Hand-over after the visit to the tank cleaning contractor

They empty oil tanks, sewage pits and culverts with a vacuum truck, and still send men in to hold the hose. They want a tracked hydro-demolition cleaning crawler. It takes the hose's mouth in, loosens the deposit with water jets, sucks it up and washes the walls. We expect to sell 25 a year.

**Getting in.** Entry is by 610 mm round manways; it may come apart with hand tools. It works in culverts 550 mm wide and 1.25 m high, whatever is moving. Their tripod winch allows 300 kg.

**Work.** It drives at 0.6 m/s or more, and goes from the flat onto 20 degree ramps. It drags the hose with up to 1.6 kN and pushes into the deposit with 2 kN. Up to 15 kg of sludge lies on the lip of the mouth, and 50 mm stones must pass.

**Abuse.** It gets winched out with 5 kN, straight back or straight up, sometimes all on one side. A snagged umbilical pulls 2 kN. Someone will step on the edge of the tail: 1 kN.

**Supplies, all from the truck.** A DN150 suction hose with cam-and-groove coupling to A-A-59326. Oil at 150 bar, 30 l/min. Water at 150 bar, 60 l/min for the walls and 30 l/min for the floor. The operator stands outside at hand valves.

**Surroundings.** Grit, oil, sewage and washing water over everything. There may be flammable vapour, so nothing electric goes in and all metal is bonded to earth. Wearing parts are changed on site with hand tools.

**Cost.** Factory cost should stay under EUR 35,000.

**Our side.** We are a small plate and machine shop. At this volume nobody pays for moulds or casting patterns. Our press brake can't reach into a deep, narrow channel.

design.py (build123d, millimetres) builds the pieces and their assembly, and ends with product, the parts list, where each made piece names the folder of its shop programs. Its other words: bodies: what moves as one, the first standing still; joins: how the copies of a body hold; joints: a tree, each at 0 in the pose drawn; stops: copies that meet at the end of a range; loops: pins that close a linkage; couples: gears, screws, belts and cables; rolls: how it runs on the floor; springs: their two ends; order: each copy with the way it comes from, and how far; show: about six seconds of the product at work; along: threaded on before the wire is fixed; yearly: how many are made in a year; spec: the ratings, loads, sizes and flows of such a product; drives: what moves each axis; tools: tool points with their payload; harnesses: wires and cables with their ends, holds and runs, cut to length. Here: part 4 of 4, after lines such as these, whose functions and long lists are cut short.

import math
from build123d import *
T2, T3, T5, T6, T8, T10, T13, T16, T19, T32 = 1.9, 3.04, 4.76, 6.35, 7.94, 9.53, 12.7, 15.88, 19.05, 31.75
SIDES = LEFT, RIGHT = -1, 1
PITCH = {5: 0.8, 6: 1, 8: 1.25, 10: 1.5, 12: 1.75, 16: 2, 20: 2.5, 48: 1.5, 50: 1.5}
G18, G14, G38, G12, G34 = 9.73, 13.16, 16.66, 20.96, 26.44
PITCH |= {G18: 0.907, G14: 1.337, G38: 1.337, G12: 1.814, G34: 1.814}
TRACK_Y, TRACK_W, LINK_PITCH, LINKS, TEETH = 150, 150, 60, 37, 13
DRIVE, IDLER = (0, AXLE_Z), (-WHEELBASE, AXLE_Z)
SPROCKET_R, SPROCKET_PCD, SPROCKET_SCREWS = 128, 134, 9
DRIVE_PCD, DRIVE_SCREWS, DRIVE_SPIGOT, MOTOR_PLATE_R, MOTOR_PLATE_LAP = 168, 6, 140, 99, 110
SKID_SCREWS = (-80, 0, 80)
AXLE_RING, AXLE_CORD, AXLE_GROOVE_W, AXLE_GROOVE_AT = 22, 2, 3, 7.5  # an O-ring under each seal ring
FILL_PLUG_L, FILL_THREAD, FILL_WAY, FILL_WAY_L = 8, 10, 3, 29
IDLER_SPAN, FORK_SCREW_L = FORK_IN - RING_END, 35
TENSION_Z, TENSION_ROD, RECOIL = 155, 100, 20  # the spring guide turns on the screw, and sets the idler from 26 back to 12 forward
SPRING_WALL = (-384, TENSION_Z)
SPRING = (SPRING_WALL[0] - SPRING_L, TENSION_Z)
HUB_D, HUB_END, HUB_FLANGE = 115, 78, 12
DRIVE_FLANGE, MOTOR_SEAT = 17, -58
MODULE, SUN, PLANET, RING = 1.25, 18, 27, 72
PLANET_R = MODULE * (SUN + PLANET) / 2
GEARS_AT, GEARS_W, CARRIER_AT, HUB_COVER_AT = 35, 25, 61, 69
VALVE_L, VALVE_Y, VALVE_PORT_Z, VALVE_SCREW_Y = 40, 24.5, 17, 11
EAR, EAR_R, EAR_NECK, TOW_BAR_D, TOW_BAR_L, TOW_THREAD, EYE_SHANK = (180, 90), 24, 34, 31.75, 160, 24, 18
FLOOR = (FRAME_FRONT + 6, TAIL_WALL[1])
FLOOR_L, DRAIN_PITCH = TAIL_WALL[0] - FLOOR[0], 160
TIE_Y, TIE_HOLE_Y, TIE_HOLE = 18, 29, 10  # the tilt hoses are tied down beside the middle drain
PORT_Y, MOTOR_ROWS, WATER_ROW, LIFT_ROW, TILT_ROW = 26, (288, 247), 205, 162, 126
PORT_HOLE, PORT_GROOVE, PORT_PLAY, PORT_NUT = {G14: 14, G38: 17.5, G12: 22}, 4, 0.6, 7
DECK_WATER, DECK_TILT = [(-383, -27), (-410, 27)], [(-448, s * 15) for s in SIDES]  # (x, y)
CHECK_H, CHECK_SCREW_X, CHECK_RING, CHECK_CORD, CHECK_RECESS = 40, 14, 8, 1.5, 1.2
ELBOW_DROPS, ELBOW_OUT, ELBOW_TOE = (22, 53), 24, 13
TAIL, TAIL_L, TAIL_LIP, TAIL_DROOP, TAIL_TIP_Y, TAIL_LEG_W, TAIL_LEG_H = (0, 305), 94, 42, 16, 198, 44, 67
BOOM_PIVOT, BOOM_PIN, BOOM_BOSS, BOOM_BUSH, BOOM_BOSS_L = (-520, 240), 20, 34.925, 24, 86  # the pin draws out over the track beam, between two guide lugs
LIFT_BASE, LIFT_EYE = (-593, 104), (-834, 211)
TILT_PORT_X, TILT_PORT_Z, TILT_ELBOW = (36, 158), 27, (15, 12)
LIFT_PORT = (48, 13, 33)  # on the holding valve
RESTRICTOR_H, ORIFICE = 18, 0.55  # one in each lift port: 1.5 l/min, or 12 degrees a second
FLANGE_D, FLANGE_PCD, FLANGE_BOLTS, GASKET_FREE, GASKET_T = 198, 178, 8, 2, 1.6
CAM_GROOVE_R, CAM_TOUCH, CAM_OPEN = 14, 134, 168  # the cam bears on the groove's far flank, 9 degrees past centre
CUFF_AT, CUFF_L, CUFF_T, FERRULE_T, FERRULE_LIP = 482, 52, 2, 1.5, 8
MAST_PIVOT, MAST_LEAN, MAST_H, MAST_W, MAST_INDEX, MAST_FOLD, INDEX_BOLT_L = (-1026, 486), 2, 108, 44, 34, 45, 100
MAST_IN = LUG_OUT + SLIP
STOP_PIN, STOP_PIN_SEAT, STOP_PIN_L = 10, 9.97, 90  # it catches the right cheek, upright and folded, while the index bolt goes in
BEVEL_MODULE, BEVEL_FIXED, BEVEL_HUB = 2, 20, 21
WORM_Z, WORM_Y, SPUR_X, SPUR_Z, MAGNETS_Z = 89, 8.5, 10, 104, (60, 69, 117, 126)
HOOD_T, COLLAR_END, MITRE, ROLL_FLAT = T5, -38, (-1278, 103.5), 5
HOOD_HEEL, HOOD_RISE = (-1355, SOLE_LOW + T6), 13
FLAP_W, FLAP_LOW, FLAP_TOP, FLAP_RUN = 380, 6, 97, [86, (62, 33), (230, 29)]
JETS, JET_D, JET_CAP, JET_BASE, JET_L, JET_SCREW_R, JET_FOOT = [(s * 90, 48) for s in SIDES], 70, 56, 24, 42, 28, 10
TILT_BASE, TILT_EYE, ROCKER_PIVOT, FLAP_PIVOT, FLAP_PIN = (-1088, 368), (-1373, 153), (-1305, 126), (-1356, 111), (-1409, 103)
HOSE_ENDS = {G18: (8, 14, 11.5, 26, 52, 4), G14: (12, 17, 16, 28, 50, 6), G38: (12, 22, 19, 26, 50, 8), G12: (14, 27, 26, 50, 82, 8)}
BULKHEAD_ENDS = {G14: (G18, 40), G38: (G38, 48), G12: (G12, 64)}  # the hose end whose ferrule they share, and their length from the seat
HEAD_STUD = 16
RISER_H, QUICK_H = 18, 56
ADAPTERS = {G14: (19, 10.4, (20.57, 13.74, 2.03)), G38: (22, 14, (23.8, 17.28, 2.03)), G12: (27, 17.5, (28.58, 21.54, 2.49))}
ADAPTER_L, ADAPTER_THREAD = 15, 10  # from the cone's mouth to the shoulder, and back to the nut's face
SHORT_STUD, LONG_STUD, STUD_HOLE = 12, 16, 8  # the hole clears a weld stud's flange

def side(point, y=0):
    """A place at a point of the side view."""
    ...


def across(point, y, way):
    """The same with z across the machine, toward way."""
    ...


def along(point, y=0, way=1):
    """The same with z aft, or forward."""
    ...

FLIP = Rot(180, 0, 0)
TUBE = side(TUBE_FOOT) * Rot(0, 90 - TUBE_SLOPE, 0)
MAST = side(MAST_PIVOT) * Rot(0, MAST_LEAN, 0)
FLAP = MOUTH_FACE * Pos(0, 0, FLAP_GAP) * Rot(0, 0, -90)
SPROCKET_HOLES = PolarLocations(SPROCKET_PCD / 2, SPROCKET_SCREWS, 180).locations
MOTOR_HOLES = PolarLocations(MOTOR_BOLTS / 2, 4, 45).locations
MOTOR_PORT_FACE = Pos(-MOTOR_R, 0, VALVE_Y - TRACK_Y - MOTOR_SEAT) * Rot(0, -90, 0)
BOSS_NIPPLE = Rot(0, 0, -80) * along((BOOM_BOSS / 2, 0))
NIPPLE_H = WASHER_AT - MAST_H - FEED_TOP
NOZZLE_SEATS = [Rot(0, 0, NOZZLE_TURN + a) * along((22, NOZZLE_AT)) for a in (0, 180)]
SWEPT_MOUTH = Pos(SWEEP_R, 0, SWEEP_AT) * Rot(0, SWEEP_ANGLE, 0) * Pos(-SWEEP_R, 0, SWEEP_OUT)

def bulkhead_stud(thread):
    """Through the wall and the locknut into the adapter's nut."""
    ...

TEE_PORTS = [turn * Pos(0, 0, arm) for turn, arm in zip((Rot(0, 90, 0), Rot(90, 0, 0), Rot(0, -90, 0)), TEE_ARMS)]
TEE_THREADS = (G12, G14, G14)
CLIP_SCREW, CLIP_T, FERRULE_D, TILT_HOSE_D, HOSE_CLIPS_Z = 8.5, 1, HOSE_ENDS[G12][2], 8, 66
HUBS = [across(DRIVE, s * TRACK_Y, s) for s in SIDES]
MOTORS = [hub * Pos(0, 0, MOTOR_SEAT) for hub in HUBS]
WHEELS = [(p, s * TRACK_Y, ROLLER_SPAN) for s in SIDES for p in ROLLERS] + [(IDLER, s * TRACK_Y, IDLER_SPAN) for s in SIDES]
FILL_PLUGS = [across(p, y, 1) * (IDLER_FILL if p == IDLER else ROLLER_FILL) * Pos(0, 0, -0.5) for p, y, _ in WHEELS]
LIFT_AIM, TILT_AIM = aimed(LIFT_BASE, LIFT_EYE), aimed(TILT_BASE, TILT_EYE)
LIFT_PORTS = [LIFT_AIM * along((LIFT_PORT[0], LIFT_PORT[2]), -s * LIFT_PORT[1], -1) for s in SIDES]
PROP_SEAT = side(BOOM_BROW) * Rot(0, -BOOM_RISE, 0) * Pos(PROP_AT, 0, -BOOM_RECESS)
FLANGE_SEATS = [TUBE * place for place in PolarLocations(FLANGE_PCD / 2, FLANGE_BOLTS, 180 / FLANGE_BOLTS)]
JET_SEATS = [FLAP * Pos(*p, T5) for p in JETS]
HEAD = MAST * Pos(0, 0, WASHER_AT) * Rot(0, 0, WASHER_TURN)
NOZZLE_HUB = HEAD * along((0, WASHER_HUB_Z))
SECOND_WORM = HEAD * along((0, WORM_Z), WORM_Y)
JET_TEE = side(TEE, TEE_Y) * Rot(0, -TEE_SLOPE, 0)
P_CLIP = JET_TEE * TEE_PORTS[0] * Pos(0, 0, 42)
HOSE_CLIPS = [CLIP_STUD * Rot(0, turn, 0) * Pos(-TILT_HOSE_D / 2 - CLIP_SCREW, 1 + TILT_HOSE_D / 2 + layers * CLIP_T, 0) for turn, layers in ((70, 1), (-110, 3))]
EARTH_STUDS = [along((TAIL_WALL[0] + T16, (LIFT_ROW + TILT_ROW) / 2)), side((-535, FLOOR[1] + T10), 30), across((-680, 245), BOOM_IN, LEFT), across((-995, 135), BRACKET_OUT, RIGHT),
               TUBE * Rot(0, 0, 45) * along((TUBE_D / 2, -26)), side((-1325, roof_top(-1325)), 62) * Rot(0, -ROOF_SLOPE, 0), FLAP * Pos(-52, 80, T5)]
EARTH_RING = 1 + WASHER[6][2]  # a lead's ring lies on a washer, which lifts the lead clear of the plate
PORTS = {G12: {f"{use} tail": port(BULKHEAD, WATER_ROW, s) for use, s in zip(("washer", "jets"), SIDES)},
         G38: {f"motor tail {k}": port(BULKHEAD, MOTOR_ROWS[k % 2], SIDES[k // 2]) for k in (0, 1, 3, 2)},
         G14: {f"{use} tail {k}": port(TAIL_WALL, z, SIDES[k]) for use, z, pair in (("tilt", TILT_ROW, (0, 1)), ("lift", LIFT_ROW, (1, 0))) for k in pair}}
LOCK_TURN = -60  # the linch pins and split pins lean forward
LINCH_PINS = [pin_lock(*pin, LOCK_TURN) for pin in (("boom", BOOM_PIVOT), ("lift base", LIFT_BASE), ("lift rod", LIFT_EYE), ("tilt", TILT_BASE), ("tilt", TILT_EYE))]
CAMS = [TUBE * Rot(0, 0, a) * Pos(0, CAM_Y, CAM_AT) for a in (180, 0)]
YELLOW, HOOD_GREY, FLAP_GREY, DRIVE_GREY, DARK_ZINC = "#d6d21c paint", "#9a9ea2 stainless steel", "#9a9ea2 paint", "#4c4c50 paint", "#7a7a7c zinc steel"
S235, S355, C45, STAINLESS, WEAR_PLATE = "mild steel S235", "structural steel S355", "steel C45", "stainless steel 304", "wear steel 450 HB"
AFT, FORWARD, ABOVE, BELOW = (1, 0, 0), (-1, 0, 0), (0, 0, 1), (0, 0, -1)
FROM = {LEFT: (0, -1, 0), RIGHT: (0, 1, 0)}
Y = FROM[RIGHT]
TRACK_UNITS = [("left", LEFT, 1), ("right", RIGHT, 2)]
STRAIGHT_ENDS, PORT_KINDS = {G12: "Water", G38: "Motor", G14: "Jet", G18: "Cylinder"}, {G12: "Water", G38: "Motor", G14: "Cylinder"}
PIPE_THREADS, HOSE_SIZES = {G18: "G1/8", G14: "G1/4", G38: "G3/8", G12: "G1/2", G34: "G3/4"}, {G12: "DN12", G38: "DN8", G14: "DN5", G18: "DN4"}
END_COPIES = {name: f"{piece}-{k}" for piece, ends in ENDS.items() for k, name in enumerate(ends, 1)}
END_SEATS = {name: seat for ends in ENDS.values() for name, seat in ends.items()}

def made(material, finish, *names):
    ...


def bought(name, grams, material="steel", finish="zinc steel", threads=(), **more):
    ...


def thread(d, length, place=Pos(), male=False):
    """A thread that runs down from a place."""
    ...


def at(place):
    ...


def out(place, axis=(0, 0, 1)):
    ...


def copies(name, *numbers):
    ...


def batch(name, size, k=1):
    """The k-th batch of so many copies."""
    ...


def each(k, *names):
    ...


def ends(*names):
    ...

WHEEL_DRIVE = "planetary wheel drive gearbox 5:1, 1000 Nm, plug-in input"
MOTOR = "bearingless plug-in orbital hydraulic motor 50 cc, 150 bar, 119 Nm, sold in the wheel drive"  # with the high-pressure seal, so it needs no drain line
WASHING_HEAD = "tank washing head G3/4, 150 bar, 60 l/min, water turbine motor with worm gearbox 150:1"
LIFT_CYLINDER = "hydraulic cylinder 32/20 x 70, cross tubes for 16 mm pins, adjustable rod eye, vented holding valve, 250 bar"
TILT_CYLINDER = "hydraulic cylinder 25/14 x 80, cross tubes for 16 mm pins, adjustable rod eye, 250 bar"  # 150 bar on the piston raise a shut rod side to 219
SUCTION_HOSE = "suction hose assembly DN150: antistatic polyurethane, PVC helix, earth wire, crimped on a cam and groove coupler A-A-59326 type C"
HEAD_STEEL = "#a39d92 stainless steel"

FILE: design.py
PIECES = {
    **made(S355, YELLOW, "Frame side", "Frame floor", "Tail wall", "Bulkhead", "Guard lug", "Mounting pad", "Stub axle", "Left tail plate", "Right tail plate", "Motor plate", "Spring wall", "Recoil stop",
           "Fork leg", "Fork crosshead", "Boom cheek", "Boom boss", "Boom prop", "Suction tube", "Tube bracket", "Mast lug", "Mast cheek", "Mast stop cheek", "Mast top"),

    **made(S235, YELLOW, "Guard sleeve", "Coupler guard", "Left track beam", "Right track beam", "Beam inner wall", "Beam end", "Guide rail", "Access cover",
           "Boom top", "Tube flange", "Tube gusset", "Tube socket", "Hitch spacer", "Mast spacer", "Clip post"),
    **made(C45, YELLOW, "Roller", "Idler"),
    **made(WEAR_PLATE, YELLOW, "Sprocket", "Track skid"),
    **made(WEAR_PLATE, FLAP_GREY, "Hood flap", "Flap bar", "Flap arm"),
    **made(C45, "zinc steel", "Spring guide"),
    **made("alloy steel 42CrMo4", "nickel", "Roller axle", "Idler axle", "Boom pin", "Lift base pin", "Lift rod pin"),
    **made("stainless steel 420", "stainless steel", "Tilt pin", "Hinge pin", "Link pin"),
    **made("stainless steel 420", YELLOW, "Seal ring"),
    **made("spring steel", "black paint", "Recoil spring"),
    **made(STAINLESS, "stainless steel", "Jet holder", "Mast flange", "Feed block"),
    **made(STAINLESS, HOOD_GREY, "Hood flange", "Hood collar", "Hood gusset", "Left funnel", "Right funnel", "Hood roof", "Roof doubler", "Left wing", "Right wing", "Hood rail",
           "Lip clamp", "Rocker plate", "Rocker boss", "Link plate", "Link boss"),
    **made(STAINLESS, YELLOW, "Jet guard", "Deck"),
    **made("rubber NBR", "black rubber", "Flange gasket", "Hood lip"),
    **made(S355, YELLOW, "Tow bar"),
    **made(STAINLESS, HOOD_GREY, "Hood floor", "Hood foot"),
    **made(WEAR_PLATE, FLAP_GREY, "Hood sole", "Flap rib"),
    **{name: bought("ball bearing 6205 C3, 25 x 52 x 15", grams, "bearing steel 100Cr6", "steel") for name, grams in (("Bearing inner ring", 40), ("Bearing outer ring", 88))},
    **{name: bought("ball bearing 6005 C3, 25 x 47 x 12", grams, "bearing steel 100Cr6", "steel") for name, grams in (("Roller bearing inner ring", 26), ("Roller bearing outer ring", 54))},
    "Axle O-ring": {"bought": f"ORING {AXLE_RING}x{AXLE_CORD}", "material": "rubber NBR"},
    "Check valve ring": {"bought": f"ORING {CHECK_RING}x{CHECK_CORD}", "material": "rubber NBR"},
    **{name: {"bought": size, "finish": DARK_ZINC} for name, size in {
        "Prop washer": "ISO7089 M6", "Prop nut": "ISO7040 M6", "Prop screw": "ISO4017 M6x20",
        "Earth nut": "ISO7040 M6", "Clip nut": "ISO7040 M6", "Block screw": "ISO4762 M8x20", "Tail screw": "ISO4762 M6x14", "Guard bolt": "ISO4762 M10x140", "Guard nut": "ISO7040 M10",
        "Mount screw": "ISO4762 M12x30", "Stub washer": "ISO7089 M16", "Stub bolt": "ISO4017 M16x35", "Cover screw": "ISO4017 M6x10", "Cover washer": "ISO7089 M6",
        "Roller washer": "ISO7089 M12", "Roller bolt": "ISO4017 M12x30", "Fork screw": f"ISO10642 M12x{FORK_SCREW_L}", "Tension screw": f"ROD M20x{TENSION_ROD}",
        "Tension locknut": "ISO4035 M20", "Guide locknut": "ISO4035 M20", "Preload screw": "ISO4762 M12x35", "Preload washer": "ISO7089 M12", "Sprocket screw": "ISO4762 M10x30", "Drive screw": "ISO4762 M10x30",
        "Skid screw": "ISO4762 M6x16", "Motor screw": "ISO4762 M10x25", "Valve screw": "ISO4762 M8x40", "Hitch bolt": "ISO4017 M16x100", "Hitch nut": "ISO7040 M16", "Hitch lock bolt": "ISO4017 M12x100",
        "Hitch lock nut": "ISO7040 M12", "Mast screw": "ISO4762 M6x30", "Mast bolt": "ISO4017 M16x110", "Mast nut": "ISO7040 M16", "Index bolt": f"ISO4017 M8x{INDEX_BOLT_L}",
        "Index nut": "ISO7040 M8", "Clip screw": "ISO4762 M6x12", "Mast stop pin": f"ISO2338 {STOP_PIN}x{STOP_PIN_L}"}.items()},
    **{name: {"bought": size, "material": STAINLESS, "finish": "stainless steel"} for name, size in {
        "Flange bolt": "ISO4017 M8x25", "Flange nut": "ISO7040 M8", "Lip nut": "ISO7040 M6", "Jet screw": "ISO4762 M6x25", "Jet nut": "ISO7040 M6",
        "Check valve screw": "ISO4762 M6x40", "Earth washer": "ISO7089 M6", "Sole washer": "ISO7089 M6", "Sole nut": "ISO7040 M6"}.items()},
    **{name: bought(f"weld stud M6 x {length}, ISO 13918 PT, stainless", grams, STAINLESS, "stainless steel", [thread(6, length - 1, Pos(0, 0, length), True)])
       for name, length, grams in (("Earth stud", SHORT_STUD, 2.6), ("Clip stud", LONG_STUD, 3.4), ("Lip stud", LONG_STUD, 3.4), ("Sole stud", LONG_STUD, 3.4), ("Prop stud", LONG_STUD, 3.4))},
    "Recovery eye": bought("swivel eye bolt M12 x 18, EN 1677-1, 750 kg in any direction", 200, threads=[thread(12, EYE_SHANK, male=True)]),
    "Roller seal": bought("rotary shaft seal 30 x 47 x 7, type AS, nbr", 13, "rubber", "black rubber"),
    "Wheel seal": bought("rotary shaft seal 30 x 52 x 7, type AS, nbr", 17, "rubber", "black rubber"),
    "Fill plug": bought("taper plug DIN 906 R1/8, hexagon socket 5", 3.5, threads=[thread(G18, FILL_PLUG_L, male=True)]),
    "Grease nipple": bought("straight grease nipple M6 x 1, cone head", 3.1, threads=[thread(6, 5.5, male=True)]),
    "Rubber track": bought("rubber track 150 x 60 x 37, steel cores and cords", 16000, "rubber", "#38383a rubber"),
    "Drive spindle": bought(WHEEL_DRIVE, 3850, finish=DRIVE_GREY, threads=[thread(10, 16, Pos(0, 0, MOTOR_SEAT) * p * FLIP) for p in MOTOR_HOLES]),
    "Drive hub": bought(WHEEL_DRIVE, 3350, finish=DRIVE_GREY, threads=[thread(10, HUB_FLANGE, Pos(0, 0, -T19 / 2) * p) for p in SPROCKET_HOLES]),
    **{name: bought(WHEEL_DRIVE, grams, finish=DRIVE_GREY) for name, grams in (("Hub cover", 560), ("Oil plug", 15))},
    **{name: bought(WHEEL_DRIVE, grams, finish="steel") for name, grams in (("Taper bearing cone", 320), ("Taper bearing cup", 205), ("Spindle face seal", 60), ("Hub face seal", 60),
                                                                            ("Hub locknut", 115), ("Ring gear", 850), ("Planet gear", 130), ("Planet carrier", 680), ("Sun shaft", 200))},
    "Cover seal": bought(WHEEL_DRIVE, 2, "rubber NBR", "black rubber"),
    "Motor body": bought(MOTOR, 3800, "cast iron", "black paint", [thread(8, 12, MOTOR_PORT_FACE * Pos(s * VALVE_SCREW_Y, 0, 0)) for s in SIDES]),
    "Motor shaft": bought(MOTOR, 710, finish="steel"),
    "Counterbalance valve": bought("dual counterbalance valve G3/8, flanged, 210 bar, 25 l/min", 640, "stainless steel 316", "stainless steel",
                                   [thread(G38, 13, Pos(0, s * VALVE_PORT_Z, VALVE_L)) for s in SIDES]),
    "Boom bush": bought("flanged sintered bush 20 x 24 x 20, flange 28 x 2", 21, "sintered bronze", "bronze"),
    **{name: bought(f"wrapped bronze bush {size}, PTFE-lined, runs dry", grams, "phosphor bronze", "bronze")
       for name, size, grams in (("Flap bush", "12 x 14 x 6", 2), ("Linkage bush", "12 x 14 x 15", 5), ("Rocker bush", "16 x 18 x 6", 2.7))},
    "Linch pin": bought("linch pin 4.5 x 30, DIN 11023", 6.7),
    "Linch ring": bought("linch pin 4.5 x 30, DIN 11023", 1.5, "spring steel"),
    "Split pin": bought("opened split pin ISO1234 3.2 x 20, in 12 mm pin, stainless", 1.4, STAINLESS, "stainless steel", set=True),
    "Cross dowel": bought("cross dowel barrel nut M6, 10 x 12, offset thread, slotted", 5, threads=[thread(6, 9.9, Pos(0, 0, 4.95))]),
    "Lift barrel": bought(LIFT_CYLINDER, 1650, finish="black paint", threads=[thread(G18, 10, along((LIFT_PORT[0], LIFT_PORT[2]), s * LIFT_PORT[1], -1)) for s in SIDES]),
    "Lift rod": bought(LIFT_CYLINDER, 520, finish="chrome"),
    "Lift rod eye": bought(LIFT_CYLINDER, 235, finish="black paint"),
    "Tilt barrel": bought(TILT_CYLINDER, 1100, finish="black paint", threads=[thread(G18, 9, Pos(x, 0, TILT_PORT_Z)) for x in TILT_PORT_X]),
    "Tilt rod": bought(TILT_CYLINDER, 385, finish="chrome"),
    "Tilt rod eye": bought(TILT_CYLINDER, 170, finish="black paint"),
    "Coupling adapter": bought("cam and groove adapter DN150, A-A-59326, with welding end", 4900, "stainless steel 316", "chrome"),
    "Coupler body": bought(SUCTION_HOSE, 2500, "aluminium", "aluminium"),
    "Cam lever": bought(SUCTION_HOSE, 160, STAINLESS, "stainless steel"),
    "Cam pin": bought(SUCTION_HOSE, 14, STAINLESS, "stainless steel"),
    "Coupler seal": bought(SUCTION_HOSE, 52, "rubber NBR", "black rubber"),
    "Hose cuff": bought(SUCTION_HOSE, 50, "TPU", "#9fa3a6 plastic"),
    "Suction hose": bought(SUCTION_HOSE, 1100, "TPU", "#9fa3a6 plastic", flexible=True),
    "Hose helix": bought(SUCTION_HOSE, 2500, "PVC", "#c06a18 plastic"),
    "Hose ferrule": bought(SUCTION_HOSE, 380, STAINLESS, "#9fa3a6 stainless steel"),
    "Head nipple": bought("hexagon nipple G3/4 x G3/4, 200 bar", 450, "stainless steel 316", HEAD_STEEL, [thread(G34, HEAD_STUD, male=True), thread(G34, HEAD_STUD, Pos(0, 0, NIPPLE_H) * FLIP, True)]),
    "Head inlet": bought(WASHING_HEAD, 560, "stainless steel 316", HEAD_STEEL, [thread(G34, HEAD_STUD + 1, FLIP), thread(50, 9, Pos(0, 0, 64), True)]),
    "Head stem": bought(WASHING_HEAD, 980, "stainless steel 316", HEAD_STEEL, [thread(50, 11, Pos(0, 0, 55) * FLIP)]),
    "Head housing": bought(WASHING_HEAD, 1230, "stainless steel 316", HEAD_STEEL, [thread(48, 12, Pos(0, 0, 249))]),
    "Head cap": bought(WASHING_HEAD, 390, "stainless steel 316", HEAD_STEEL, [thread(48, 9, Pos(0, 0, 249), True)]),
    "Nozzle hub": bought(WASHING_HEAD, 350, "stainless steel 316", HEAD_STEEL, [thread(G14, 10, seat) for seat in NOZZLE_SEATS]),
    "Head nozzle": bought(WASHING_HEAD, 105, "stainless steel 316", HEAD_STEEL, [thread(G14, 9, male=True)]),
    **{name: bought(WASHING_HEAD, grams, "stainless steel 316", HEAD_STEEL) for name, grams in (
        ("Guide vane", 30), ("Impeller", 27), ("Magnetic hub", 21), ("Gear can", 190), ("Gear can lid", 21), ("First worm", 5), ("Fixed bevel", 30), ("Hub bevel", 45))},
    **{name: bought(WASHING_HEAD, grams, "phosphor bronze", "bronze") for name, grams in (("Second worm", 6), ("Head pinion", 8), ("Head spur wheel", 8))},
    "Jet nozzle": bought("rotary jet nozzle G1/4, 200 bar, 15 l/min", 150, "stainless steel 316", "stainless steel", [thread(G14, 12, male=True)]),
    **{f"{PORT_KINDS[d]} {half}": bought(f"flat-face coupler {half} {PIPE_THREADS[d]} female port ISO 1179-1, 250 bar", grams, "stainless steel 316", "stainless steel", [thread(d, HOSE_ENDS[d][0], FLIP)])
       for d, weights in ((G12, (95, 210)), (G38, (60, 150)), (G14, (35, 105))) for half, grams in zip(("nipple", "socket"), weights)},
    **{f"{PORT_KINDS[d]} bulkhead end": bought(f"crimped hose end {HOSE_SIZES[BULKHEAD_ENDS[d][0]]} {PIPE_THREADS[d]} male bulkhead, 60 degree cone, 250 bar", grams, "stainless steel 316", "stainless steel",
                                               [thread(d, bulkhead_stud(d), male=True)]) for d, grams in ((G12, 210), (G38, 115), (G14, 60))},
    **{f"{PORT_KINDS[d]} bulkhead nut": bought(f"bulkhead locknut {PIPE_THREADS[d]}", grams, "stainless steel 316", "stainless steel", [thread(d, PORT_NUT, FLIP)]) for d, grams in ((G12, 17), (G38, 12), (G14, 7))},
    **{f"{PORT_KINDS[d]} adapter": bought(f"swivel adapter {PIPE_THREADS[d]}, female 60 degree cone with O-ring to male stud, 250 bar", grams, "stainless steel 316", "stainless steel",
                                          [thread(d, ADAPTER_THREAD), thread(d, HOSE_ENDS[d][0], Pos(0, 0, ADAPTER_L) * FLIP, True)]) for d, grams in ((G12, 115), (G38, 70), (G14, 52))},
    **{f"{PORT_KINDS[d]} bonded seal": bought("bonded seal {0}, {2} x {1} x {3}, nitrile, 400 bar".format(PIPE_THREADS[d], *ADAPTERS[d][2]), grams) for d, grams in ((G12, 4), (G38, 2.5), (G14, 2.2))},
    "Lift restrictor": bought(f"restrictor adapter G1/8, male and female, orifice {ORIFICE}, 250 bar", 21, "stainless steel 316", "stainless steel",
                              [thread(G18, 8, male=True), thread(G18, 10, Pos(0, 0, RESTRICTOR_H))]),
    **{name: bought(f"adjustable elbow adapter {size}, male and female, 250 bar", grams, "stainless steel 316", "stainless steel",
                    [thread(d, HOSE_ENDS[d][0], male=True), thread(d, HOSE_ENDS[d][0] + 1, Pos(0, 0, rise) * Rot(0, angle, 0) * Pos(0, 0, reach))])
       for name, size, grams, d, rise, reach, angle in (("Short elbow", "G1/2, 90 degrees", 130, G12, ELBOW_DROPS[0], ELBOW_OUT, 90),
                                                        ("Long elbow", "G1/2, 90 degrees, long drop", 220, G12, ELBOW_DROPS[1], ELBOW_OUT, 90), ("Tilt elbow", "G1/8, 45 degrees", 22, G18, *TILT_ELBOW, 45))},
    "Water strainer": bought("in-line strainer adapter G1/2, male and female, 250 bar", 92, "stainless steel 316", "stainless steel", [thread(G12, 14, male=True), thread(G12, 15, Pos(0, 0, RISER_H))]),
    "Quick coupling": bought("flat-face quick coupling G1/4 x G1/8, 250 bar", 145, threads=[thread(G14, 12, male=True), thread(G18, 10, Pos(0, 0, QUICK_H))]),
    "Check valve": bought("dual pilot-operated check valve with restrictors G1/8, flanged, 250 bar", 750, "stainless steel 316", "stainless steel",
                          [*(thread(6, 12, Pos(s * CHECK_SCREW_X, 0, 0)) for s in SIDES), *(thread(G18, 10, Pos(0, y, -CHECK_H) * FLIP) for _, y in DECK_TILT)]),
    "Jet tee": bought("reducing tee G1/2 x G1/4 x G1/4, 250 bar", 150, "stainless steel 316", HEAD_STEEL, [thread(d, HOSE_ENDS[d][0] + 1, port) for port, d in zip(TEE_PORTS, TEE_THREADS)]),
    "P-clip": bought("P-clip 26 mm, band 15 wide, M6", 15),
    "Hose clip": bought("P-clip 8 mm, band 15 wide, M6", 7),
    **{f"{STRAIGHT_ENDS[d]} hose end": bought(f"crimped hose end {HOSE_SIZES[d]} {PIPE_THREADS[d]} male swivel, 250 bar", grams, "stainless steel 316", "stainless steel",
                                              [thread(d, HOSE_ENDS[d][0], male=True)]) for d, grams in ((G12, 210), (G38, 105), (G14, 65), (G18, 40))},
    "Swept hose end": bought("crimped hose end DN8 G3/8 male swivel, swept 135 degrees, 250 bar", 125, "stainless steel 316", "stainless steel", [thread(G38, HOSE_ENDS[G38][0], male=True)]),
}
PIECES["Fork crosshead"]["threads"] = [thread(20, T19, along((T19, 0)))]

# Screws in tapped holes go in with thread locker. Pipe threads seal on the captive rings of their fittings, which aren't drawn
BODIES, JOINTS, JOINS, COUPLES, STOPS, SPRINGS, DRIVES, ORDER = {"chassis": []}, [], [], [], [], [], [], []


def joint(name, on, moves, place, axis=Y, kind="hinge", **more):
    """A joint and the body of the same name that it moves."""
    BODIES[name] = moves
    JOINTS.append({"name": name, "type": kind, "on": on, "moves": name, "at": at(place), "axis": list(axis), **more})


def join(kind, copy, *others):
    JOINS.extend([copy, other, kind] for other in others)


def put(names, way=None, travel=60, **more):
    return {"put": [names] if isinstance(names, str) else names, **({"from": list(way), "travel": travel} if way else {}), **more}


def from_both_sides(names, travel=60):
    """The first half of the copies comes from the left, the second from the right."""
    half = len(names) // 2
    return [put(names[:half], FROM[LEFT], travel), put(names[half:], FROM[RIGHT], travel)]


def group(name, *steps):
    return {"group": name, "steps": list(steps)}


def linch_pin(k):
    return put(f"Linch pin-{k}", out(LINCH_PINS[k - 1])), put(f"Linch ring-{k}", in_place="opened")  # the ring comes on its pin and is snapped over


def earth_point(k, *way, **path):
    return [put(copy, *way, **path) for copy in each(k, "Earth washer", "Earth nut")]


def tail_ports(d, ahead):
    """The steps that fit the tail's hose ends of one thread, which come down so far ahead of their seats. Each coupler is tightened on its adapter in the vise."""
    kind, n = PORT_KINDS[d], len(PORTS[d])
    halves = [f"{kind} {half}-{k + 1}" for k in range(n // 2) for half in ("nipple", "socket")]
    built = [group(f"{kind.lower()} coupler {k}", put(f"{kind} adapter-{k}"), put(f"{kind} bonded seal-{k}", AFT), put(half, AFT)) for k, half in enumerate(halves, 1)]
    return [put(ends(*PORTS[d]), path=[[-ahead, 0, 0], [0, 0, 220]]), put(batch(f"{kind} bulkhead nut", n), AFT),
            *[step for coupler in built for step in (coupler, put(f"@{coupler['group']}", AFT))]]


def wheel(name, on, k, rim, axle, *sized):
    """The k-th wheel on its pairs of inner rings, outer rings and seals; gives the steps that build it."""
    inner, outer, seals = sized
    cords, rings = batch("Axle O-ring", 2, k), batch("Seal ring", 2, k)
    (point, y, _), plug = WHEELS[k - 1], f"Fill plug-{k}"
    joint(name, on, [rim, *outer, *seals, plug], side(point, y), FROM[LEFT])
    join("press", rim, *outer, *seals)
    BODIES[on] += [axle, *inner, *cords, *rings]
    return group(name, put(rim), *[put([a, b], FROM[s], 80) for a, b, s in zip(inner, outer, SIDES)], *from_both_sides(seals), put(axle, Y, 140),
                 *from_both_sides(cords), *from_both_sides(rings), put(plug, out(FILL_PLUGS[k - 1])))


# Centre frame and boom: MIG fillet welds
for k in (1, 2):
    join("weld", f"Frame side-{k}", "Frame floor-1", "Tail wall-1", "Bulkhead-1", "Tow bar-1", *each(k, "Mounting pad", "Stub axle"))
    join("weld", f"Boom cheek-{k}", "Boom top-1", "Boom boss-1")
    join("weld", *each(k, "Coupler guard", "Guard sleeve"))
    join("press", "Boom boss-1", f"Boom bush-{k}")
join("weld", "Bulkhead-1", "Guard lug-1")
join("weld", "Boom top-1", "Prop stud-1")
for k, host in enumerate(["Tail wall-1", "Frame floor-1", "Boom cheek-2", "Tube bracket-2", "Hood collar-1", "Hood roof-1", "Hood flap-1"], 1):
    join("weld", host, f"Earth stud-{k}")  # stud welds

ORDER += [
    put("Frame floor-1"), put("Earth stud-2", ABOVE), put("Tail wall-1", AFT), put("Earth stud-1", AFT), *from_both_sides(batch("Frame side", 2)),
    *from_both_sides(batch("Mounting pad", 2)), *from_both_sides(batch("Stub axle", 2)), put("Bulkhead-1", ABOVE, 100), put("Guard lug-1", AFT),
    put("Tow bar-1", Y, 160), *earth_point(1, AFT), *earth_point(2, ABOVE, 220),
    group("boom", put("Boom cheek-2"), put("Earth stud-3", FROM[LEFT]), put("Boom top-1", FROM[LEFT]), put("Boom cheek-1", FROM[LEFT]), put("Boom boss-1", Y, 120), put("Prop stud-1", out(PROP_SEAT)),
          *from_both_sides(batch("Boom bush", 2)), put("Grease nipple-1", out(across(BOOM_PIVOT, 0, 1) * BOSS_NIPPLE)), *earth_point(3, path=[[0, -20, 0], [0, 0, -200]]),
          group("prop", put("Boom prop-1"), put("Prop screw-1", Y)), *[put(copy, out(PROP_SEAT)) for copy in ("@prop", "Prop washer-1", "Prop nut-1")],
          group("lift cylinder", put(each(1, "Lift barrel", "Lift rod", "Lift rod eye")), *[put(pair, out(LIFT_PORTS[0]), 80) for pair in (batch("Lift restrictor", 2), ends("lift 0", "lift 1"))]),
          put("@lift cylinder", path=[[70, 0, -30], [0, 0, -200]]), put("Lift rod pin-1", Y, 120), *linch_pin(3)),
    put("@boom", FORWARD, 250), put(each(1, "Boom pin", "Lift base pin"), Y, 160), *linch_pin(1), *linch_pin(2),
    group("deck", put("Deck-1"), put("Short elbow-1", BELOW), put("Long elbow-1", BELOW), *[put(ends(name), out(END_SEATS[name])) for name in ("washer elbow", "jets elbow")],
          group("check valve", put("Check valve-1"), put(batch("Check valve ring", 2), ABOVE)), put("@check valve", BELOW), put(batch("Check valve screw", 2), ABOVE),
          put(ends("check 0", "check 1"), BELOW), put([*batch("Water strainer", 2), *batch("Quick coupling", 2)], ABOVE)),
    put("@deck", ABOVE, 160), *from_both_sides(batch("Block screw", 4), 200), *tail_ports(G14, 100), *tail_ports(G12, 45),  # the hoses come in with the deck, and go through the walls last
    put(each(1, "Left tail plate", "Right tail plate"), ABOVE, 80), *from_both_sides(batch("Tail screw", 4)),
]

# Track units
for name, s, k in TRACK_UNITS:
    beam, outside, centre = f"{name.title()} track beam-1", FROM[s], side(DRIVE, s * TRACK_Y)
    legs, rails, planets = batch("Fork leg", 2, k), batch("Guide rail", 4, k), batch("Planet gear", 3, k)
    turning = [*each(k, "Drive hub", "Planet carrier", "Hub cover", "Cover seal"), *batch("Taper bearing cup", 2, k), *batch("Oil plug", 2, k), f"Hub face seal-{k}"]
    standing = [*each(k, "Drive spindle", "Hub locknut", "Ring gear"), *batch("Taper bearing cone", 2, k), f"Spindle face seal-{k}"]
    joint(f"{name} track", "chassis", [*turning, f"Sprocket-{k}", *batch("Sprocket screw", SPROCKET_SCREWS, k)], centre, FROM[LEFT])
    joint(f"{name} motor", "chassis", each(k, "Motor shaft", "Sun shaft"), MOTORS[k - 1], FROM[LEFT])
    # The planets mesh with sun and ring; the couples name the carrier, whose turn they follow
    COUPLES.append({"follows": f"{name} motor", "drive": f"{name} track", "ratio": 1 + RING / SUN, "between": each(k, "Sun shaft", "Planet carrier"), "unit": True})
    for i, (planet, place) in enumerate(zip(planets, PolarLocations(PLANET_R, 3)), 1):
        joint(f"{name} planet {i}", f"{name} track", [planet], HUBS[k - 1] * Pos(0, 0, GEARS_AT + GEARS_W / 2) * place, FROM[LEFT])
        COUPLES.append({"follows": f"{name} planet {i}", "drive": f"{name} track", "ratio": -RING / PLANET, "between": [planet, f"Planet carrier-{k}"], "unit": True})
    # 50 cc at 150 bar give 119 Nm; 5:1 at 80% efficiency; 15 l/min turn the motor at 300 rpm; the peak is at 175 bar. The brake is the counterbalance valve
    DRIVES.append({"joint": f"{name} track", "by": each(k, "Motor body", "Motor shaft"), "rated": 480, "peak": 560, "speed": 360, "brake": True})
    joint(f"{name} recoil", "chassis", [*legs, *batch("Fork screw", 2, k), *each(k, "Fork crosshead", "Tension screw", "Tension locknut", "Guide locknut", "Spring guide", "Preload washer", "Preload screw")],
          side(IDLER, s * TRACK_Y), AFT, "slide", range=[0, RECOIL])
    STOPS += [{"joint": f"{name} recoil", "at": end, "between": each(k, stop, "Recoil stop")} for end, stop in ((0, "Preload washer"), (RECOIL, "Spring guide"))]
    SPRINGS.append({"copy": f"Recoil spring-{k}", "from": [f"{name} recoil", at(side(SPRING, s * TRACK_Y))], "to": ["chassis", at(side(SPRING_WALL, s * TRACK_Y))]})
    idler = wheel(f"{name} idler", f"{name} recoil", 4 + k, *each(k, "Idler", "Idler axle"), *[batch(piece, 2, k) for piece in ("Bearing inner ring", "Bearing outer ring", "Wheel seal")])
    rollers = [wheel(f"{name} {where} roller", "chassis", n, *each(n, "Roller", "Roller axle"), *[batch(f"Roller {piece}", 2, n) for piece in ("bearing inner ring", "bearing outer ring", "seal")])
               for where, n in (("front", 2 * k - 1), ("rear", 2 * k))]
    COUPLES += [{"follows": built["group"], "drive": f"{name} track", "between": [BODIES[built["group"]][0], f"Sprocket-{k}"], "belt": f"Rubber track-{k}"} for built in (idler, *rollers)]
    join("weld", beam, *rails[2:], *each(k, "Beam inner wall", "Beam end", "Spring wall"))
    join("weld", f"Beam inner wall-{k}", *rails[:2], *each(k, "Motor plate", "Beam end", "Spring wall"))
    join("weld", f"Fork crosshead-{k}", *legs)
    join("weld", *each(k, "Spring wall", "Recoil stop"))  # from behind, inside the wall's hole
    washers, bolts = ([name for i in (0, 1) for name in batch(piece, 4, k)[i::2]] for piece in ("Roller washer", "Roller bolt"))
    # A track unit is built whole, and comes off whole after its cover, five screws and the two of the motor's valve.
    # The valve gets its hoses in the vise, and stays on them from then on.
    ORDER += [
        group(f"{name} track unit", put(beam), put(f"Beam inner wall-{k}", FROM[-s]), put(rails[1::2], BELOW, 150), put(rails[::2], BELOW, 150),
              group(f"{name} spring wall", put(f"Spring wall-{k}"), put(f"Recoil stop-{k}", FORWARD)), put(f"@{name} spring wall", BELOW, 160),
              put(f"Beam end-{k}", AFT), put(f"Motor plate-{k}", FROM[-s]), put(f"Track skid-{k}", ABOVE), put(batch("Skid screw", len(SKID_SCREWS), k), ABOVE),
              *[step for built in rollers for step in (built, put(f"@{built['group']}", BELOW, 120))], *from_both_sides(washers), *from_both_sides(bolts),
              group(f"{name} tensioner", put(f"Fork crosshead-{k}"), *from_both_sides(legs), put(f"Tension screw-{k}", AFT), put(f"Tension locknut-{k}", FORWARD, 170),
                    idler, put(f"@{name} idler", FORWARD, 160), *from_both_sides(batch("Fork screw", 2, k)), *[put(copy, AFT, 160) for copy in each(k, "Guide locknut", "Spring guide", "Recoil spring")]),
              put(f"@{name} tensioner", FORWARD, 450), *[put(copy, path=[[102, 0, 0], [0, 0, -140]]) for copy in each(k, "Preload washer", "Preload screw")],  # the screw draws the spring in
              group(f"{name} drive", put([*standing, *turning, *planets, f"Sun shaft-{k}"]), put(each(k, "Motor body", "Motor shaft"), FROM[-s], 80), put(batch("Motor screw", 4, k), FROM[-s], 120)),
              put(f"@{name} drive", outside, 240), put(batch("Drive screw", DRIVE_SCREWS, k), outside, 180),
              put(f"Sprocket-{k}", outside, 120), put(batch("Sprocket screw", SPROCKET_SCREWS, k), outside, 120),
              put(f"Rubber track-{k}", in_place="wound")),  # an endless track, levered over the wheels with the idler drawn back
        put(f"@{name} track unit", outside, 260), put(batch("Mount screw", 4, k), path=[[0, 31 * s, 0], [0, 0, 2.5], [0, 140 * s, 0]]), put(f"Stub washer-{k}", outside), put(f"Stub bolt-{k}", outside),
        put(f"Access cover-{k}", outside), put(batch("Cover washer", 2, k), outside), put(batch("Cover screw", 2, k), outside),
        group(f"{name} valve", put(f"Counterbalance valve-{k}"), *[put(ends(f"motor {n}"), FORWARD) for n in (2 * k - 2, 2 * k - 1)]),
        put(f"@{name} valve", path=[[-5, 0, 0], [0, 0, 220]]), put(batch("Valve screw", 2, k), path=[[-105, 0, 0], [0, 0, 220]]),
    ]
ORDER += [
    *tail_ports(G38, 40),
    *[step for k in (1, 2) for step in (group(f"guard {k}", put(f"Guard sleeve-{k}"), put(f"Coupler guard-{k}", (-1, 0, 1))), put(f"@guard {k}", ABOVE))],
    put("Guard bolt-1", FROM[LEFT], 160), put("Guard nut-1", Y), *from_both_sides(batch("Recovery eye", 2)),
]

# Tube, hood and mast: MIG fillet welds on the tube, mast and flap, TIG seams on the hood
UP_TUBE, DOWN_TUBE, OVER_TUBE, UNDER_TUBE = (out(TUBE, axis) for axis in (ABOVE, BELOW, FORWARD, AFT))
UP_MAST, OUT_OF_FLAP, BEHIND_FLAP = out(MAST), out(FLAP), out(FLAP, BELOW)
FUNNELS, WINGS, MAST_CHEEKS = each(1, "Left funnel", "Right funnel"), each(1, "Left wing", "Right wing"), each(1, "Mast cheek", "Mast stop cheek")
EARTH_POINT = "Earth stud", "Earth washer", "Earth nut"
HEAD_FIXED = each(1, "Head inlet", "Head stem", "Guide vane", "Gear can", "Gear can lid", "Fixed bevel")
join("weld", "Suction tube-1", "Tube flange-1", "Tube socket-1", *batch("Tube gusset", 3), *batch("Tube bracket", 2), *batch("Mast lug", 2))
join("weld", "Tube flange-1", *batch("Tube gusset", 3))
join("weld", "Tube socket-1", "Coupling adapter-1")  # steel to stainless, 309L filler
join("weld", "Mast lug-2", "Clip post-1")
join("weld", "Mast top-1", *MAST_CHEEKS)
join("weld", "Mast stop cheek-1", "Clip stud-1")
join("weld", "Mast flange-1", "Feed block-1")  # TIG, round the spigot on top
join("weld", "Hood collar-1", "Hood flange-1", *FUNNELS, *batch("Hood gusset", 4))
join("weld", "Hood flange-1", *batch("Hood gusset", 4))
join("weld", *FUNNELS)
join("weld", "Hood roof-1", *FUNNELS, *WINGS, *batch("Hood rail", 2), "Roof doubler-1", *batch("Jet guard", 2))
join("weld", "Hood floor-1", "Hood roof-1", *FUNNELS)
join("weld", "Hood sole-1", *batch("Sole stud", 4))
join("weld", "Hood flap-1", "Flap bar-1", "Flap rib-1", *batch("Lip stud", 4))
for k in (1, 2):
    join("weld", f"Tube bracket-{k}", *batch("Hitch spacer", 2))
    join("weld", f"Mast lug-{k}", "Mast spacer-1")
    join("press", f"Mast lug-{k}", "Mast stop pin-1")
    join("weld", WINGS[k - 1], f"Jet guard-{k}")
    join("weld", f"Hood foot-{k}", "Hood roof-1", "Hood floor-1", WINGS[k - 1])
    join("weld", f"Flap arm-{k}", "Hood flap-1", "Flap rib-1")
    join("weld", "Rocker boss-1", f"Rocker plate-{k}")
    join("weld", "Link boss-1", f"Link plate-{k}")
    join("press", *each(k, "Flap arm", "Flap bush"))
    join("press", *each(k, "Rocker plate", "Rocker bush"))
join("press", "Rocker boss-1", *batch("Linkage bush", 2))
join("press", "Link boss-1", *batch("Linkage bush", 2, 2))
join("press", "Coupler body-1", *batch("Cam pin", 2))
join("crimp", "Hose ferrule-1", "Hose cuff-1", "Coupler body-1")
for k, shaft in enumerate(each(1, "Impeller", "First worm", "Head spur wheel", "Head cap"), 1):
    join("press", shaft, f"Magnetic hub-{k}")
for pair in (("Head inlet", "Guide vane"), ("Head stem", "Fixed bevel"), ("Nozzle hub", "Hub bevel")):
    join("press", *each(1, *pair))
join("weld", *each(1, "Gear can", "Gear can lid"))
join("clamp", "P-clip-1", *ends("jets tee"))

# Boom and flap run between their cylinders' stroke ends. The tilt rod's eye is set so that the shut flap stands just clear of the mouth.
joint("boom", "chassis", [
    *each(1, "Boom top", "Boom boss", "Grease nipple", "Lift rod pin", "Suction tube", "Tube flange", "Tube socket", "Hitch lock bolt", "Hitch lock nut", "Mast spacer", "Coupling adapter",
          "Coupler body", "Coupler seal", "Hose cuff", "Hose ferrule", "Mast bolt", "Mast nut", "Flange gasket", "Hood flange", "Hood collar", "Hood roof", "Roof doubler", "Tilt pin", "Jet tee",
          "Clip post", "P-clip", "Clip screw", "Mast stop pin", "Hood floor", "Hood sole", "Boom prop", "Prop stud", "Prop washer", "Prop nut", "Prop screw"), *batch("Hood foot", 2), *batch("Sole stud", 4), *batch("Sole washer", 4), *batch("Sole nut", 4),
    *[copy for k in (1, 2) for copy in each(k, "Boom cheek", "Boom bush", "Tube bracket", "Hitch spacer", "Hitch bolt", "Hitch nut", "Mast lug", "Cam pin", "Jet guard", "Hood rail", "Hinge pin", "Split pin")],
    *batch("Tube gusset", 3), *batch("Hood gusset", 4), *batch("Flange bolt", FLANGE_BOLTS), *batch("Flange nut", FLANGE_BOLTS), *copies("Linch pin", 3, 4), *copies("Linch ring", 3, 4),
    *[copy for k in (3, 4, 5, 6) for copy in each(k, *EARTH_POINT)], *FUNNELS, *WINGS, *ends("jets tee", "tee 0", "tee 1")], side(BOOM_PIVOT), range=[-2, 24])
# For transport the mast folds forward with its hoses on, and the index bolt goes into the lugs' upper hole.
INDEX, NUT_OFF = MAST * Pos(MAST_INDEX, 0, 0), 360 * (INDEX_BOLT_L + 10) / PITCH[8]  # the nut is taken well away before the bolt is drawn
joint("mast fold", "boom", [*MAST_CHEEKS, *each(1, "Mast top", "Mast flange", "Feed block", "Head nipple", "Clip stud", "Clip nut"), *HEAD_FIXED, *ends("washer feed"),
                            *[copy for k in (1, 2) for copy in each(k, "Cross dowel", "Mast screw", "Hose clip")]], MAST, range=[-MAST_FOLD, 0], after={"index bolt": INDEX_BOLT_L},
      holds_by=each(1, "Mast nut", "Mast cheek"))
joint("index bolt", "mast fold", ["Index bolt-1"], INDEX, Y, "slide", range=[0, INDEX_BOLT_L], after={"index nut": NUT_OFF}, comes_out=True)
joint("index nut", "index bolt", ["Index nut-1"], INDEX * Pos(0, -MAST_IN - T10, 0), FROM[LEFT], "screw", pitch=PITCH[8], range=[0, NUT_OFF], comes_out=True)
STOPS += [{"joint": "mast fold", "at": end, "between": each(1, "Mast stop cheek", "Mast stop pin")} for end in (-MAST_FOLD, 0)]
for k, (name, cam) in enumerate(zip(("left cam", "right cam"), CAMS), 1):
    joint(name, "boom", [f"Cam lever-{k}"], cam, out(cam, FORWARD), range=[0, CAM_OPEN], holds_by=[f"Cam lever-{k}", "Coupling adapter-1"])
    STOPS += [{"joint": name, "at": end, "between": [f"Cam lever-{k}", "Coupler body-1"]} for end in (0, CAM_OPEN)]
joint("lift barrel", "chassis", ["Lift barrel-1", *batch("Lift restrictor", 2), *ends("lift 0", "lift 1")], side(LIFT_BASE))
joint("lift rod", "lift barrel", each(1, "Lift rod", "Lift rod eye"), side(LIFT_EYE), out(LIFT_AIM, AFT), "slide")
# The hose bends along its whole length, not at one hinge
joint("hose bend", "boom", each(1, "Suction hose", "Hose helix"), TUBE * Pos(0, 0, CUFF_AT + CUFF_L - 16), range=[-20, 0], flexes="Suction hose-1")
joint("hood tilt", "boom", [*each(1, "Hood flap", "Flap bar", "Flap rib", "Hood lip", "Lip clamp", "Link pin"), "Split pin-3", *[copy for k in (1, 2) for copy in each(k, "Flap arm", "Flap bush", "Jet holder", "Jet nozzle")],
                            *batch("Lip stud", 4), *batch("Lip nut", 4), *batch("Jet screw", 4), *batch("Jet nut", 4), *each(7, *EARTH_POINT), *ends("jet 0", "jet 1")], side(FLAP_PIVOT), range=[0, 95.8])
joint("rocker", "boom", ["Rocker boss-1", *batch("Rocker plate", 2), *batch("Rocker bush", 2), *batch("Linkage bush", 2)], side(ROCKER_PIVOT))
joint("link", "hood tilt", ["Link boss-1", *batch("Link plate", 2), *batch("Linkage bush", 2, 2), "Tilt pin-2", *each(5, "Linch pin", "Linch ring")], side(FLAP_PIN))
joint("tilt barrel", "boom", ["Tilt barrel-1", "Tilt elbow-1", *ends("tilt 0", "tilt 1")], side(TILT_BASE))
joint("tilt rod", "tilt barrel", each(1, "Tilt rod", "Tilt rod eye"), side(TILT_EYE), out(TILT_AIM, AFT), "slide")
LOOPS = [{"between": pair, "at": at(side(point)), "axis": Y} for pair, point in ((["lift rod", "boom"], LIFT_EYE), (["rocker", "link"], TILT_EYE), (["tilt rod", "link"], TILT_EYE))]

joint("washer", "mast fold", [*each(1, "Head housing", "Head cap", "Head spur wheel"), *copies("Magnetic hub", 3, 4)], NOZZLE_HUB, UP_MAST)
joint("nozzle hub", "washer", [*each(1, "Nozzle hub", "Hub bevel"), *batch("Head nozzle", 2)], NOZZLE_HUB * Pos(0, 0, 33), out(NOZZLE_HUB))
joint("impeller", "mast fold", [*each(1, "Impeller", "First worm"), *copies("Magnetic hub", 1, 2)], HEAD * Pos(0, 0, WORM_Z), UP_MAST)
joint("worm shaft", "mast fold", ["Second worm-1"], SECOND_WORM, out(SECOND_WORM))
joint("pinion", "mast fold", ["Head pinion-1"], HEAD * Pos(SPUR_X, 0, WORM_Z), UP_MAST)
# The hub's bevel rolls on the fixed bevel; its couple names the housing that carries it round
COUPLES += [{"follows": follows, "drive": drive, "ratio": ratio, "between": each(1, a, b), "unit": True} for follows, drive, ratio, a, b in (
    ("nozzle hub", "washer", -BEVEL_FIXED / BEVEL_HUB, "Hub bevel", "Head housing"), ("pinion", "washer", -24 / 16, "Head pinion", "Head spur wheel"),
    ("worm shaft", "pinion", 10, "Second worm", "Head pinion"), ("impeller", "worm shaft", 10, "First worm", "Second worm"))]
# At 150 bar the lift cylinder pushes 12.1 kN on a lever of 147 or more; the tilt cylinder pulls 5.05 kN on a lever of 34 (shut) to 53.
# The ratings leave 12% and more for friction, and the reliefs allow no peak. The brakes are the holding valve and the check valve
DRIVES += [{"joint": "boom", "by": each(1, "Lift barrel", "Lift rod"), "rated": 1550, "peak": 1550, "speed": 12, "brake": True},
           {"joint": "hood tilt", "by": each(1, "Tilt barrel", "Tilt rod"), "rated": 145, "peak": 145, "speed": 48, "brake": True},
           {"joint": "washer", "by": each(1, "Head inlet", "Impeller"), "rated": 3, "peak": 5, "speed": 120}]

ORDER += [
    group("tube", put("Suction tube-1"), put("Tube flange-1", DOWN_TUBE), put("Tube socket-1", UP_TUBE), put("Coupling adapter-1", UP_TUBE),
          *[put(f"Tube gusset-{k}", way) for k, way in enumerate((Y, OVER_TUBE, FROM[LEFT]), 1)],
          put("Tube bracket-1", UNDER_TUBE), put(batch("Hitch spacer", 2), Y), put("Tube bracket-2", UNDER_TUBE, 150), put("Earth stud-4", Y),
          put("Mast lug-1", OVER_TUBE), put("Mast spacer-1", Y), put("Mast lug-2", OVER_TUBE, 150), put("Clip post-1", Y), put("Mast stop pin-1", FROM[LEFT], 100), *earth_point(4, Y),
          group("hood", put("Hood collar-1"), put("Hood flange-1", UP_TUBE), put(batch("Hood gusset", 4), DOWN_TUBE), put("Earth stud-5", out(EARTH_STUDS[4])), *from_both_sides(FUNNELS, 120),
                put("Hood roof-1", FORWARD), put("Roof doubler-1", BELOW, 110), *from_both_sides(WINGS), put(batch("Jet guard", 2), ABOVE), put(batch("Hood rail", 2), ABOVE),
                put("Hood floor-1", BELOW), put(batch("Hood foot", 2), BELOW), put("Earth stud-6", ABOVE), *earth_point(5, out(EARTH_STUDS[4])), *earth_point(6, out(EARTH_STUDS[5])),
                group("sole", put("Hood sole-1"), put(batch("Sole stud", 4), ABOVE)), put("@sole", BELOW),
                *[put(batch(piece, 2, k), path=[[0, 0, 13.5], [0, -100 * s, 0], [-150, 0, 0]]) for piece in ("Sole washer", "Sole nut") for k, s in enumerate(SIDES, 1)]),
          put("Flange gasket-1", DOWN_TUBE), put("@hood", DOWN_TUBE),
          *[put(f"{piece}-{k}", path=[out(TUBE, (0, 0, way)), out(TUBE, (0, 100 if seat.position.Y > 0 else -100, 0)) if k in (1, 8) else out(seat, (100, 0, 0))])
            for piece, way in (("Flange bolt", 26), ("Flange nut", -15)) for k, seat in enumerate(FLANGE_SEATS, 1)],
          group("flap", put("Hood flap-1"), put(["Flap bar-1", *batch("Lip stud", 4)], BEHIND_FLAP), put(batch("Flap arm", 2), out(FLAP, Y), 100),
                put(["Flap rib-1", "Earth stud-7"], OUT_OF_FLAP), *earth_point(7, OUT_OF_FLAP),
                *from_both_sides(batch("Flap bush", 2)), put("Hood lip-1", BEHIND_FLAP), put("Lip clamp-1", BEHIND_FLAP),
                put(batch("Lip nut", 4), BEHIND_FLAP), put(batch("Jet holder", 2), OUT_OF_FLAP), put(batch("Jet screw", 4), OUT_OF_FLAP), put(batch("Jet nut", 4), BEHIND_FLAP),
                put(batch("Jet nozzle", 2), BEHIND_FLAP)),
          put("@flap", path=[[-48, 0, 0], [0, 0, 160]]), put("Hinge pin-1", Y, 130),
          group("rocker", put("Rocker boss-1"), *[step for piece in ("Rocker plate", "Linkage bush", "Rocker bush") for step in from_both_sides(batch(piece, 2))]), put("@rocker", ABOVE, 100),
          group("link", put("Link boss-1"), *from_both_sides(batch("Link plate", 2)), *from_both_sides(batch("Linkage bush", 2, 2))), put("@link", ABOVE, 100),
          put(["Hinge pin-2", "Link pin-1"], Y, 130), put(batch("Split pin", 3), out(Rot(0, LOCK_TURN, 0))),
          group("tilt cylinder", put(each(1, "Tilt barrel", "Tilt rod", "Tilt rod eye")), put("Tilt elbow-1", out(TILT_AIM))),
          put("@tilt cylinder", out(TILT_AIM), 100), put(batch("Tilt pin", 2), Y, 110), *linch_pin(4), *linch_pin(5)),

    put("@tube", FORWARD, 200), put(batch("Hitch bolt", 2), FROM[LEFT], 220), put(batch("Hitch nut", 2), Y, 220), put("Hitch lock bolt-1", Y, 220), put("Hitch lock nut-1", FROM[LEFT], 220),
    group("mast", put("Mast top-1"), *from_both_sides(MAST_CHEEKS), put("Clip stud-1", Y), *from_both_sides(batch("Cross dowel", 2)),
          group("feed", put("Mast flange-1"), put("Feed block-1", out(MAST, BELOW))), put("@feed", UP_MAST, 100), put(batch("Mast screw", 2), UP_MAST)),
    put("@mast", UP_MAST, 100), put(each(1, "Mast bolt", "Index bolt"), Y, 140), put(each(1, "Mast nut", "Index nut"), FROM[LEFT]), put("Head nipple-1", UP_MAST),
    put([*HEAD_FIXED, *[copy for body in ("washer", "nozzle hub", "impeller", "worm shaft", "pinion") for copy in BODIES[body]]], UP_MAST),
    group("tee", put("Jet tee-1"), *[put(ends(name), out(JET_TEE * port)) for name, port in zip(("jets tee", "tee 0", "tee 1"), TEE_PORTS)], put("P-clip-1", out(P_CLIP))),
    put("@tee", Y, 120), *[put(copy, Y) for copy in ("Clip screw-1", *batch("Hose clip", 2), "Clip nut-1")],
    *[put(ends(name), out(place), 30) for name, place in END_SEATS.items() if "deck" in name or name in ("washer feed", "jet 0", "jet 1", "tilt 0", "tilt 1")],
    group("suction hose", put([*each(1, "Coupler body", "Coupler seal"), *batch("Cam lever", 2), *batch("Cam pin", 2), *each(1, "Hose ferrule", "Hose cuff", "Suction hose", "Hose helix")])),
    put("@suction hose", UP_TUBE, 120),  # with both levers open
]

# Supplies, all from outside through the bulkhead and the tail wall; the crawler has no electrics. The power pack holds four spring-centred valves, the filter and the reliefs
# (175 bar for the motors, 150 for the cylinders). Its emergency stop unloads the oil pump, stops the water pump and opens the vacuum breaker.
#   oil, 150 bar, 30 l/min: motor lines 0, 1 (left) and 2, 3 (right) to the counterbalance valves; lift lines through the restrictors to the lift cylinder's holding valve;
#                           tilt lines to the check valve under the deck, and on from its couplings to the tilt cylinder
#   water, 150 bar: 60 l/min over the deck to the feed block and the washing head; 30 l/min over the deck to the tee and the two jets
#   earth: the umbilical's wire to the tail stud; 6 mm2 leads from frame to boom, from tube to hood and from hood to flap; boom and tube meet on bare metal round the hitch bolts,
#          and so do flap and jet holders, mast, track units, deck and all smaller plates, masked there for painting; the suction hose's wire and ferrule lie on the coupler, whose cams press on the tube's adapter
# The umbilical's hose grip is looped round the tow bar, so that its hoses reach the couplers slack.
# Motor and water hoses are SAE 100R17, 210 bar, in the tight-bend grade: DN8 bends to R45, DN12 to R70.
HOSE_KINDS = {G12: ("brown water hose", 20), G38: ("blue hydraulic hose", 14), G14: ("blue water hose", 10), G18: ("blue hydraulic hose", TILT_HOSE_D)}
# Each kind of end: its hose, and where that leaves the ferrule
MOUTHS = {**{f"{kind} hose end": (d, Pos(0, 0, HOSE_ENDS[d][4])) for d, kind in STRAIGHT_ENDS.items()}, "Swept hose end": (G38, SWEPT_MOUTH),
          **{f"{PORT_KINDS[d]} bulkhead end": (size, Pos(0, 0, length)) for d, (size, length) in BULKHEAD_ENDS.items()}}


def fitting(end):
    mouth = END_SEATS[end] * MOUTHS[END_COPIES[end].rpartition("-")[0]][1]
    return {"on": END_COPIES[end], "by": "fitting", "at": at(mouth), "out": out(mouth), **({"after": END_COPIES[end]} if "tail" in end else {})}


def clip(k):
    return {"by": f"Hose clip-{k}", "at": at(HOSE_CLIPS[k - 1]), "along": out(HOSE_CLIPS[0])}


def floor_tie(s):
    return {"tie": "Frame floor-1", "at": at(side(FLOOR) * Pos(FLOOR_L / 2, s * TIE_Y, T10 + TILT_HOSE_D / 2 + 0.2)), "along": list(FORWARD)}


def hose(name, a, b, *way, **holds):
    """way: free lengths, the points that the fitter leads it through, and the holds."""
    size, _ = MOUTHS[END_COPIES[a].rpartition("-")[0]]
    kind, d = HOSE_KINDS[size]
    return {"name": name, "ends": {"a": fitting(a), "b": fitting(b)}, "holds": holds, "runs": [["a", *way, "b"]], "cables": [{"kind": f"{kind} {HOSE_SIZES[size]}", "d": d, "from": "a", "to": "b"}]}


def earth_lead(name, a, a_out, b, b_out, length, *points):
    ring = lambda k, way: {"on": f"Earth stud-{k}", "by": "ring M6", "at": at(EARTH_STUDS[k - 1] * Pos(0, 0, EARTH_RING)), "out": list(way), "row": out(EARTH_STUDS[k - 1])}
    return {"name": name, "ends": {"a": ring(a, a_out), "b": ring(b, b_out)}, "runs": [["a", length, *map(list, points), "b"]], "wires": [["PE", "a.1", "b.1", "6 mm2 green-yellow flex"]]}


HARNESSES = [
    hose("Washer hose", "washer deck", "washer feed", 735, (-380, -40, 470), (-410, -75, 520), (-500, -120, 520), (-595, -160, 510), (-705, -175, 505), (-800, -150, 515), (-865, -110, 525)),
    hose("Left jet hose", "tee 0", "jet 0", 1105, (-1030, -130, 470), (-1000, -230, 540), (-1080, -270, 600), (-1230, -220, 620), (-1380, -160, 580), (-1490, -100, 490),
         (-1565, -55, 380), (-1605, -35, 275), (-1610, -45, 185), (-1575, -70, 120)),
    hose("Right jet hose", "tee 1", "jet 1", 690, (-1275, 70, 360), (-1375, 90, 325), (-1445, 110, 290), (-1515, 125, 250), (-1560, 130, 220), (-1580, 120, 170), (-1565, 105, 120)),
    hose("Jets hose", "jets deck", "jets tee", 690, (-415, 45, 470), (-445, 100, 520), (-525, 135, 520), (-620, 150, 505), (-735, 150, 485), (-875, 115, 475)),
    hose("Tilt hose A", "tilt 0", "tilt deck 0", 535, (-1345, 0, 375), (-1405, 0, 420), (-1400, 5, 465), (-1325, 15, 500), (-1195, 30, 530), "clip",
         710, (-875, 100, 530), (-700, 130, 490), (-565, 115, 480), (-480, 65, 475), (-445, 15, 450), clip=clip(1)),
    hose("Tilt hose B", "tilt 1", "tilt deck 1", 430, (-1275, 0, 390), (-1320, 5, 410), (-1290, 15, 450), (-1195, 30, 485), "clip",
         695, (-865, 110, 520), (-690, 140, 490), (-555, 120, 475), (-485, 75, 465), clip=clip(2)),
    # Inside the frame
    *[hose(f"Motor hose {k + 1}", f"motor tail {k}", f"motor {k}", 445, (-140, s * VALVE_Y, 290), (-226, s * VALVE_Y, 208)) for k, s in zip((0, 2), SIDES)],
    *[hose(f"Motor hose {k + 1}", f"motor tail {k}", f"motor {k}", 146) for k in (1, 3)],
    # The water hoses arch over the motors, one above the other, with 8% of slack for the 4% that they may shorten under pressure
    *[hose(f"{use.title()} supply hose", f"{use} tail", f"{use} elbow", length, (-135, 0, z)) for use, length, z in (("washer", 326, 268), ("jets", 352, 245))],
    *[hose(f"Tilt supply hose {k + 1}", f"tilt tail {k}", f"check {k}", 352, (0, s * PORT_Y, 94), "tie", 230, (-400, s * 15, 95), tie=floor_tie(s)) for k, s in enumerate(SIDES)],
    *[hose(f"Lift hose {k + 1}", f"lift tail {k}", f"lift {k}", 685, (0, s * 41, 193), (-100, s * 41, 185), (-380, s * 38, 120), (-480, s * 28, 105)) for k, s in enumerate(SIDES)],
    earth_lead("Boom earth lead", 2, (-1, 0, 0), 3, (1, 0, 0), 266, (-570, 34, 100), (-560, 32, 180)),
    earth_lead("Hood earth lead", 4, (-1, 0, 0), 5, out(TUBE * Rot(0, 0, 45), FROM[LEFT]), 105, (-1040, 40, 95)),
    earth_lead("Flap earth lead", 6, out(EARTH_STUDS[5], Y), 7, out(FLAP * Rot(0, 0, -30), FORWARD), 170, (-1365, 135, 115)),
]

product = {
    "name": "Tracked hydro-demolition cleaning crawler",
    "yearly": 25,
    "pieces": PIECES, "bodies": BODIES, "joins": JOINS, "joints": JOINTS, "stops": STOPS, "loops": LOOPS, "couples": COUPLES, "springs": SPRINGS, "drives": DRIVES,
    "rolls": {"along": FORWARD, "wheels": [[f"{name} track", f"Sprocket-{k}"] for name, _, k in TRACK_UNITS]},  # they roll on their tracks, not on the floor
    "tools": [{"on": "Hood flap-1", "at": at(FLAP * Pos(0, FLAP_LOW, 0)), "payload_kg": 15}],  # sludge on the hood's lip, an estimate
    "harnesses": HARNESSES,
    "order": ORDER,
    "show": [{"move": {"boom": 13, "hose bend": -10, "hood tilt": 80, "washer": 180}, "seconds": 1.7},  # lift the hood and jet the floor ahead
             {"move": {"roll": 300, "washer": 300}, "seconds": 1},  # drive up to the sludge
             {"move": {"boom": 0, "hose bend": 0, "hood tilt": 35, "washer": 480}, "seconds": 1.6},  # set the hood down, with its mouth 60 open
             {"move": {"roll": 600, "washer": 660}, "seconds": 1.7},  # push on and suck
             {"move": {"hood tilt": 0, "washer": 750}, "seconds": 0.9}],  # shut the flap, so that the jets flush the hood
    "spec": {
        "grams": 270000,
        "size": [None, 450, 900],
        "mates": [["Deck-1", "G1/2"], ["Feed block-1", "G1/2"], ["Feed block-1", "G3/4"]],
        "loads": [{"on": "Recovery eye-1", "newtons": 5000, "way": AFT},  # winched out of the sludge
                  {"on": "Recovery eye-2", "newtons": 5000, "way": ABOVE},  # hauled up over a sill
                  {"on": "Hood roof-1", "newtons": 2000, "way": AFT},  # pushing with all the tracks' grip
                  {"on": "Hose cuff-1", "newtons": 1600, "way": AFT},  # dragging the hose
                  {"on": "Tow bar-1", "newtons": 2000, "way": AFT, "at": at(side(EAR) * Pos(-TOW_BAR_D / 2, 0, 0))},  # a snagged umbilical
                  {"on": "Left tail plate-1", "newtons": 1000, "way": BELOW, "at": at(side(TAIL, T6 - TAIL_TIP_Y) * Pos(TAIL_L / 2, 0, 0))},  # a foot on its edge
                  *[{"joint": f"{name} track", "newton_metres": 480} for name, _, _ in TRACK_UNITS],
                  *[{"in": copy, "bar": 150} for copy in ("Feed block-1", "Jet holder-1", "Lift barrel-1", "Tilt barrel-1")]],
        "flows": [{"of": "sludge", "in": at(side((HOOD_HEEL[0], MITRE[1] / 2))), "out": at(TUBE * Pos(0, 0, COLLAR_END + 8)), "bore": 75},  # the hood is low and wide: its throat is 64 high, and 20,000 mm2
                  {"of": "sludge", "in": at(TUBE * Pos(0, 0, COLLAR_END + 8)), "out": at(TUBE * Pos(0, 0, CUFF_AT)), "bore": 138},
                  {"of": "water", "bar": 150, "in": at(END_SEATS["washer feed"] * Pos(0, 0, 78)), "out": at(NOZZLE_HUB * NOZZLE_SEATS[0] * Pos(0, 0, 72)), "bore": 1.9},
                  *[{"of": "water", "bar": 150, "in": at(seat * Pos(0, 0, JET_L + 46)), "out": at(seat * Pos(0, 0, -42)), "bore": 1.3} for seat in JET_SEATS]],
    },
}
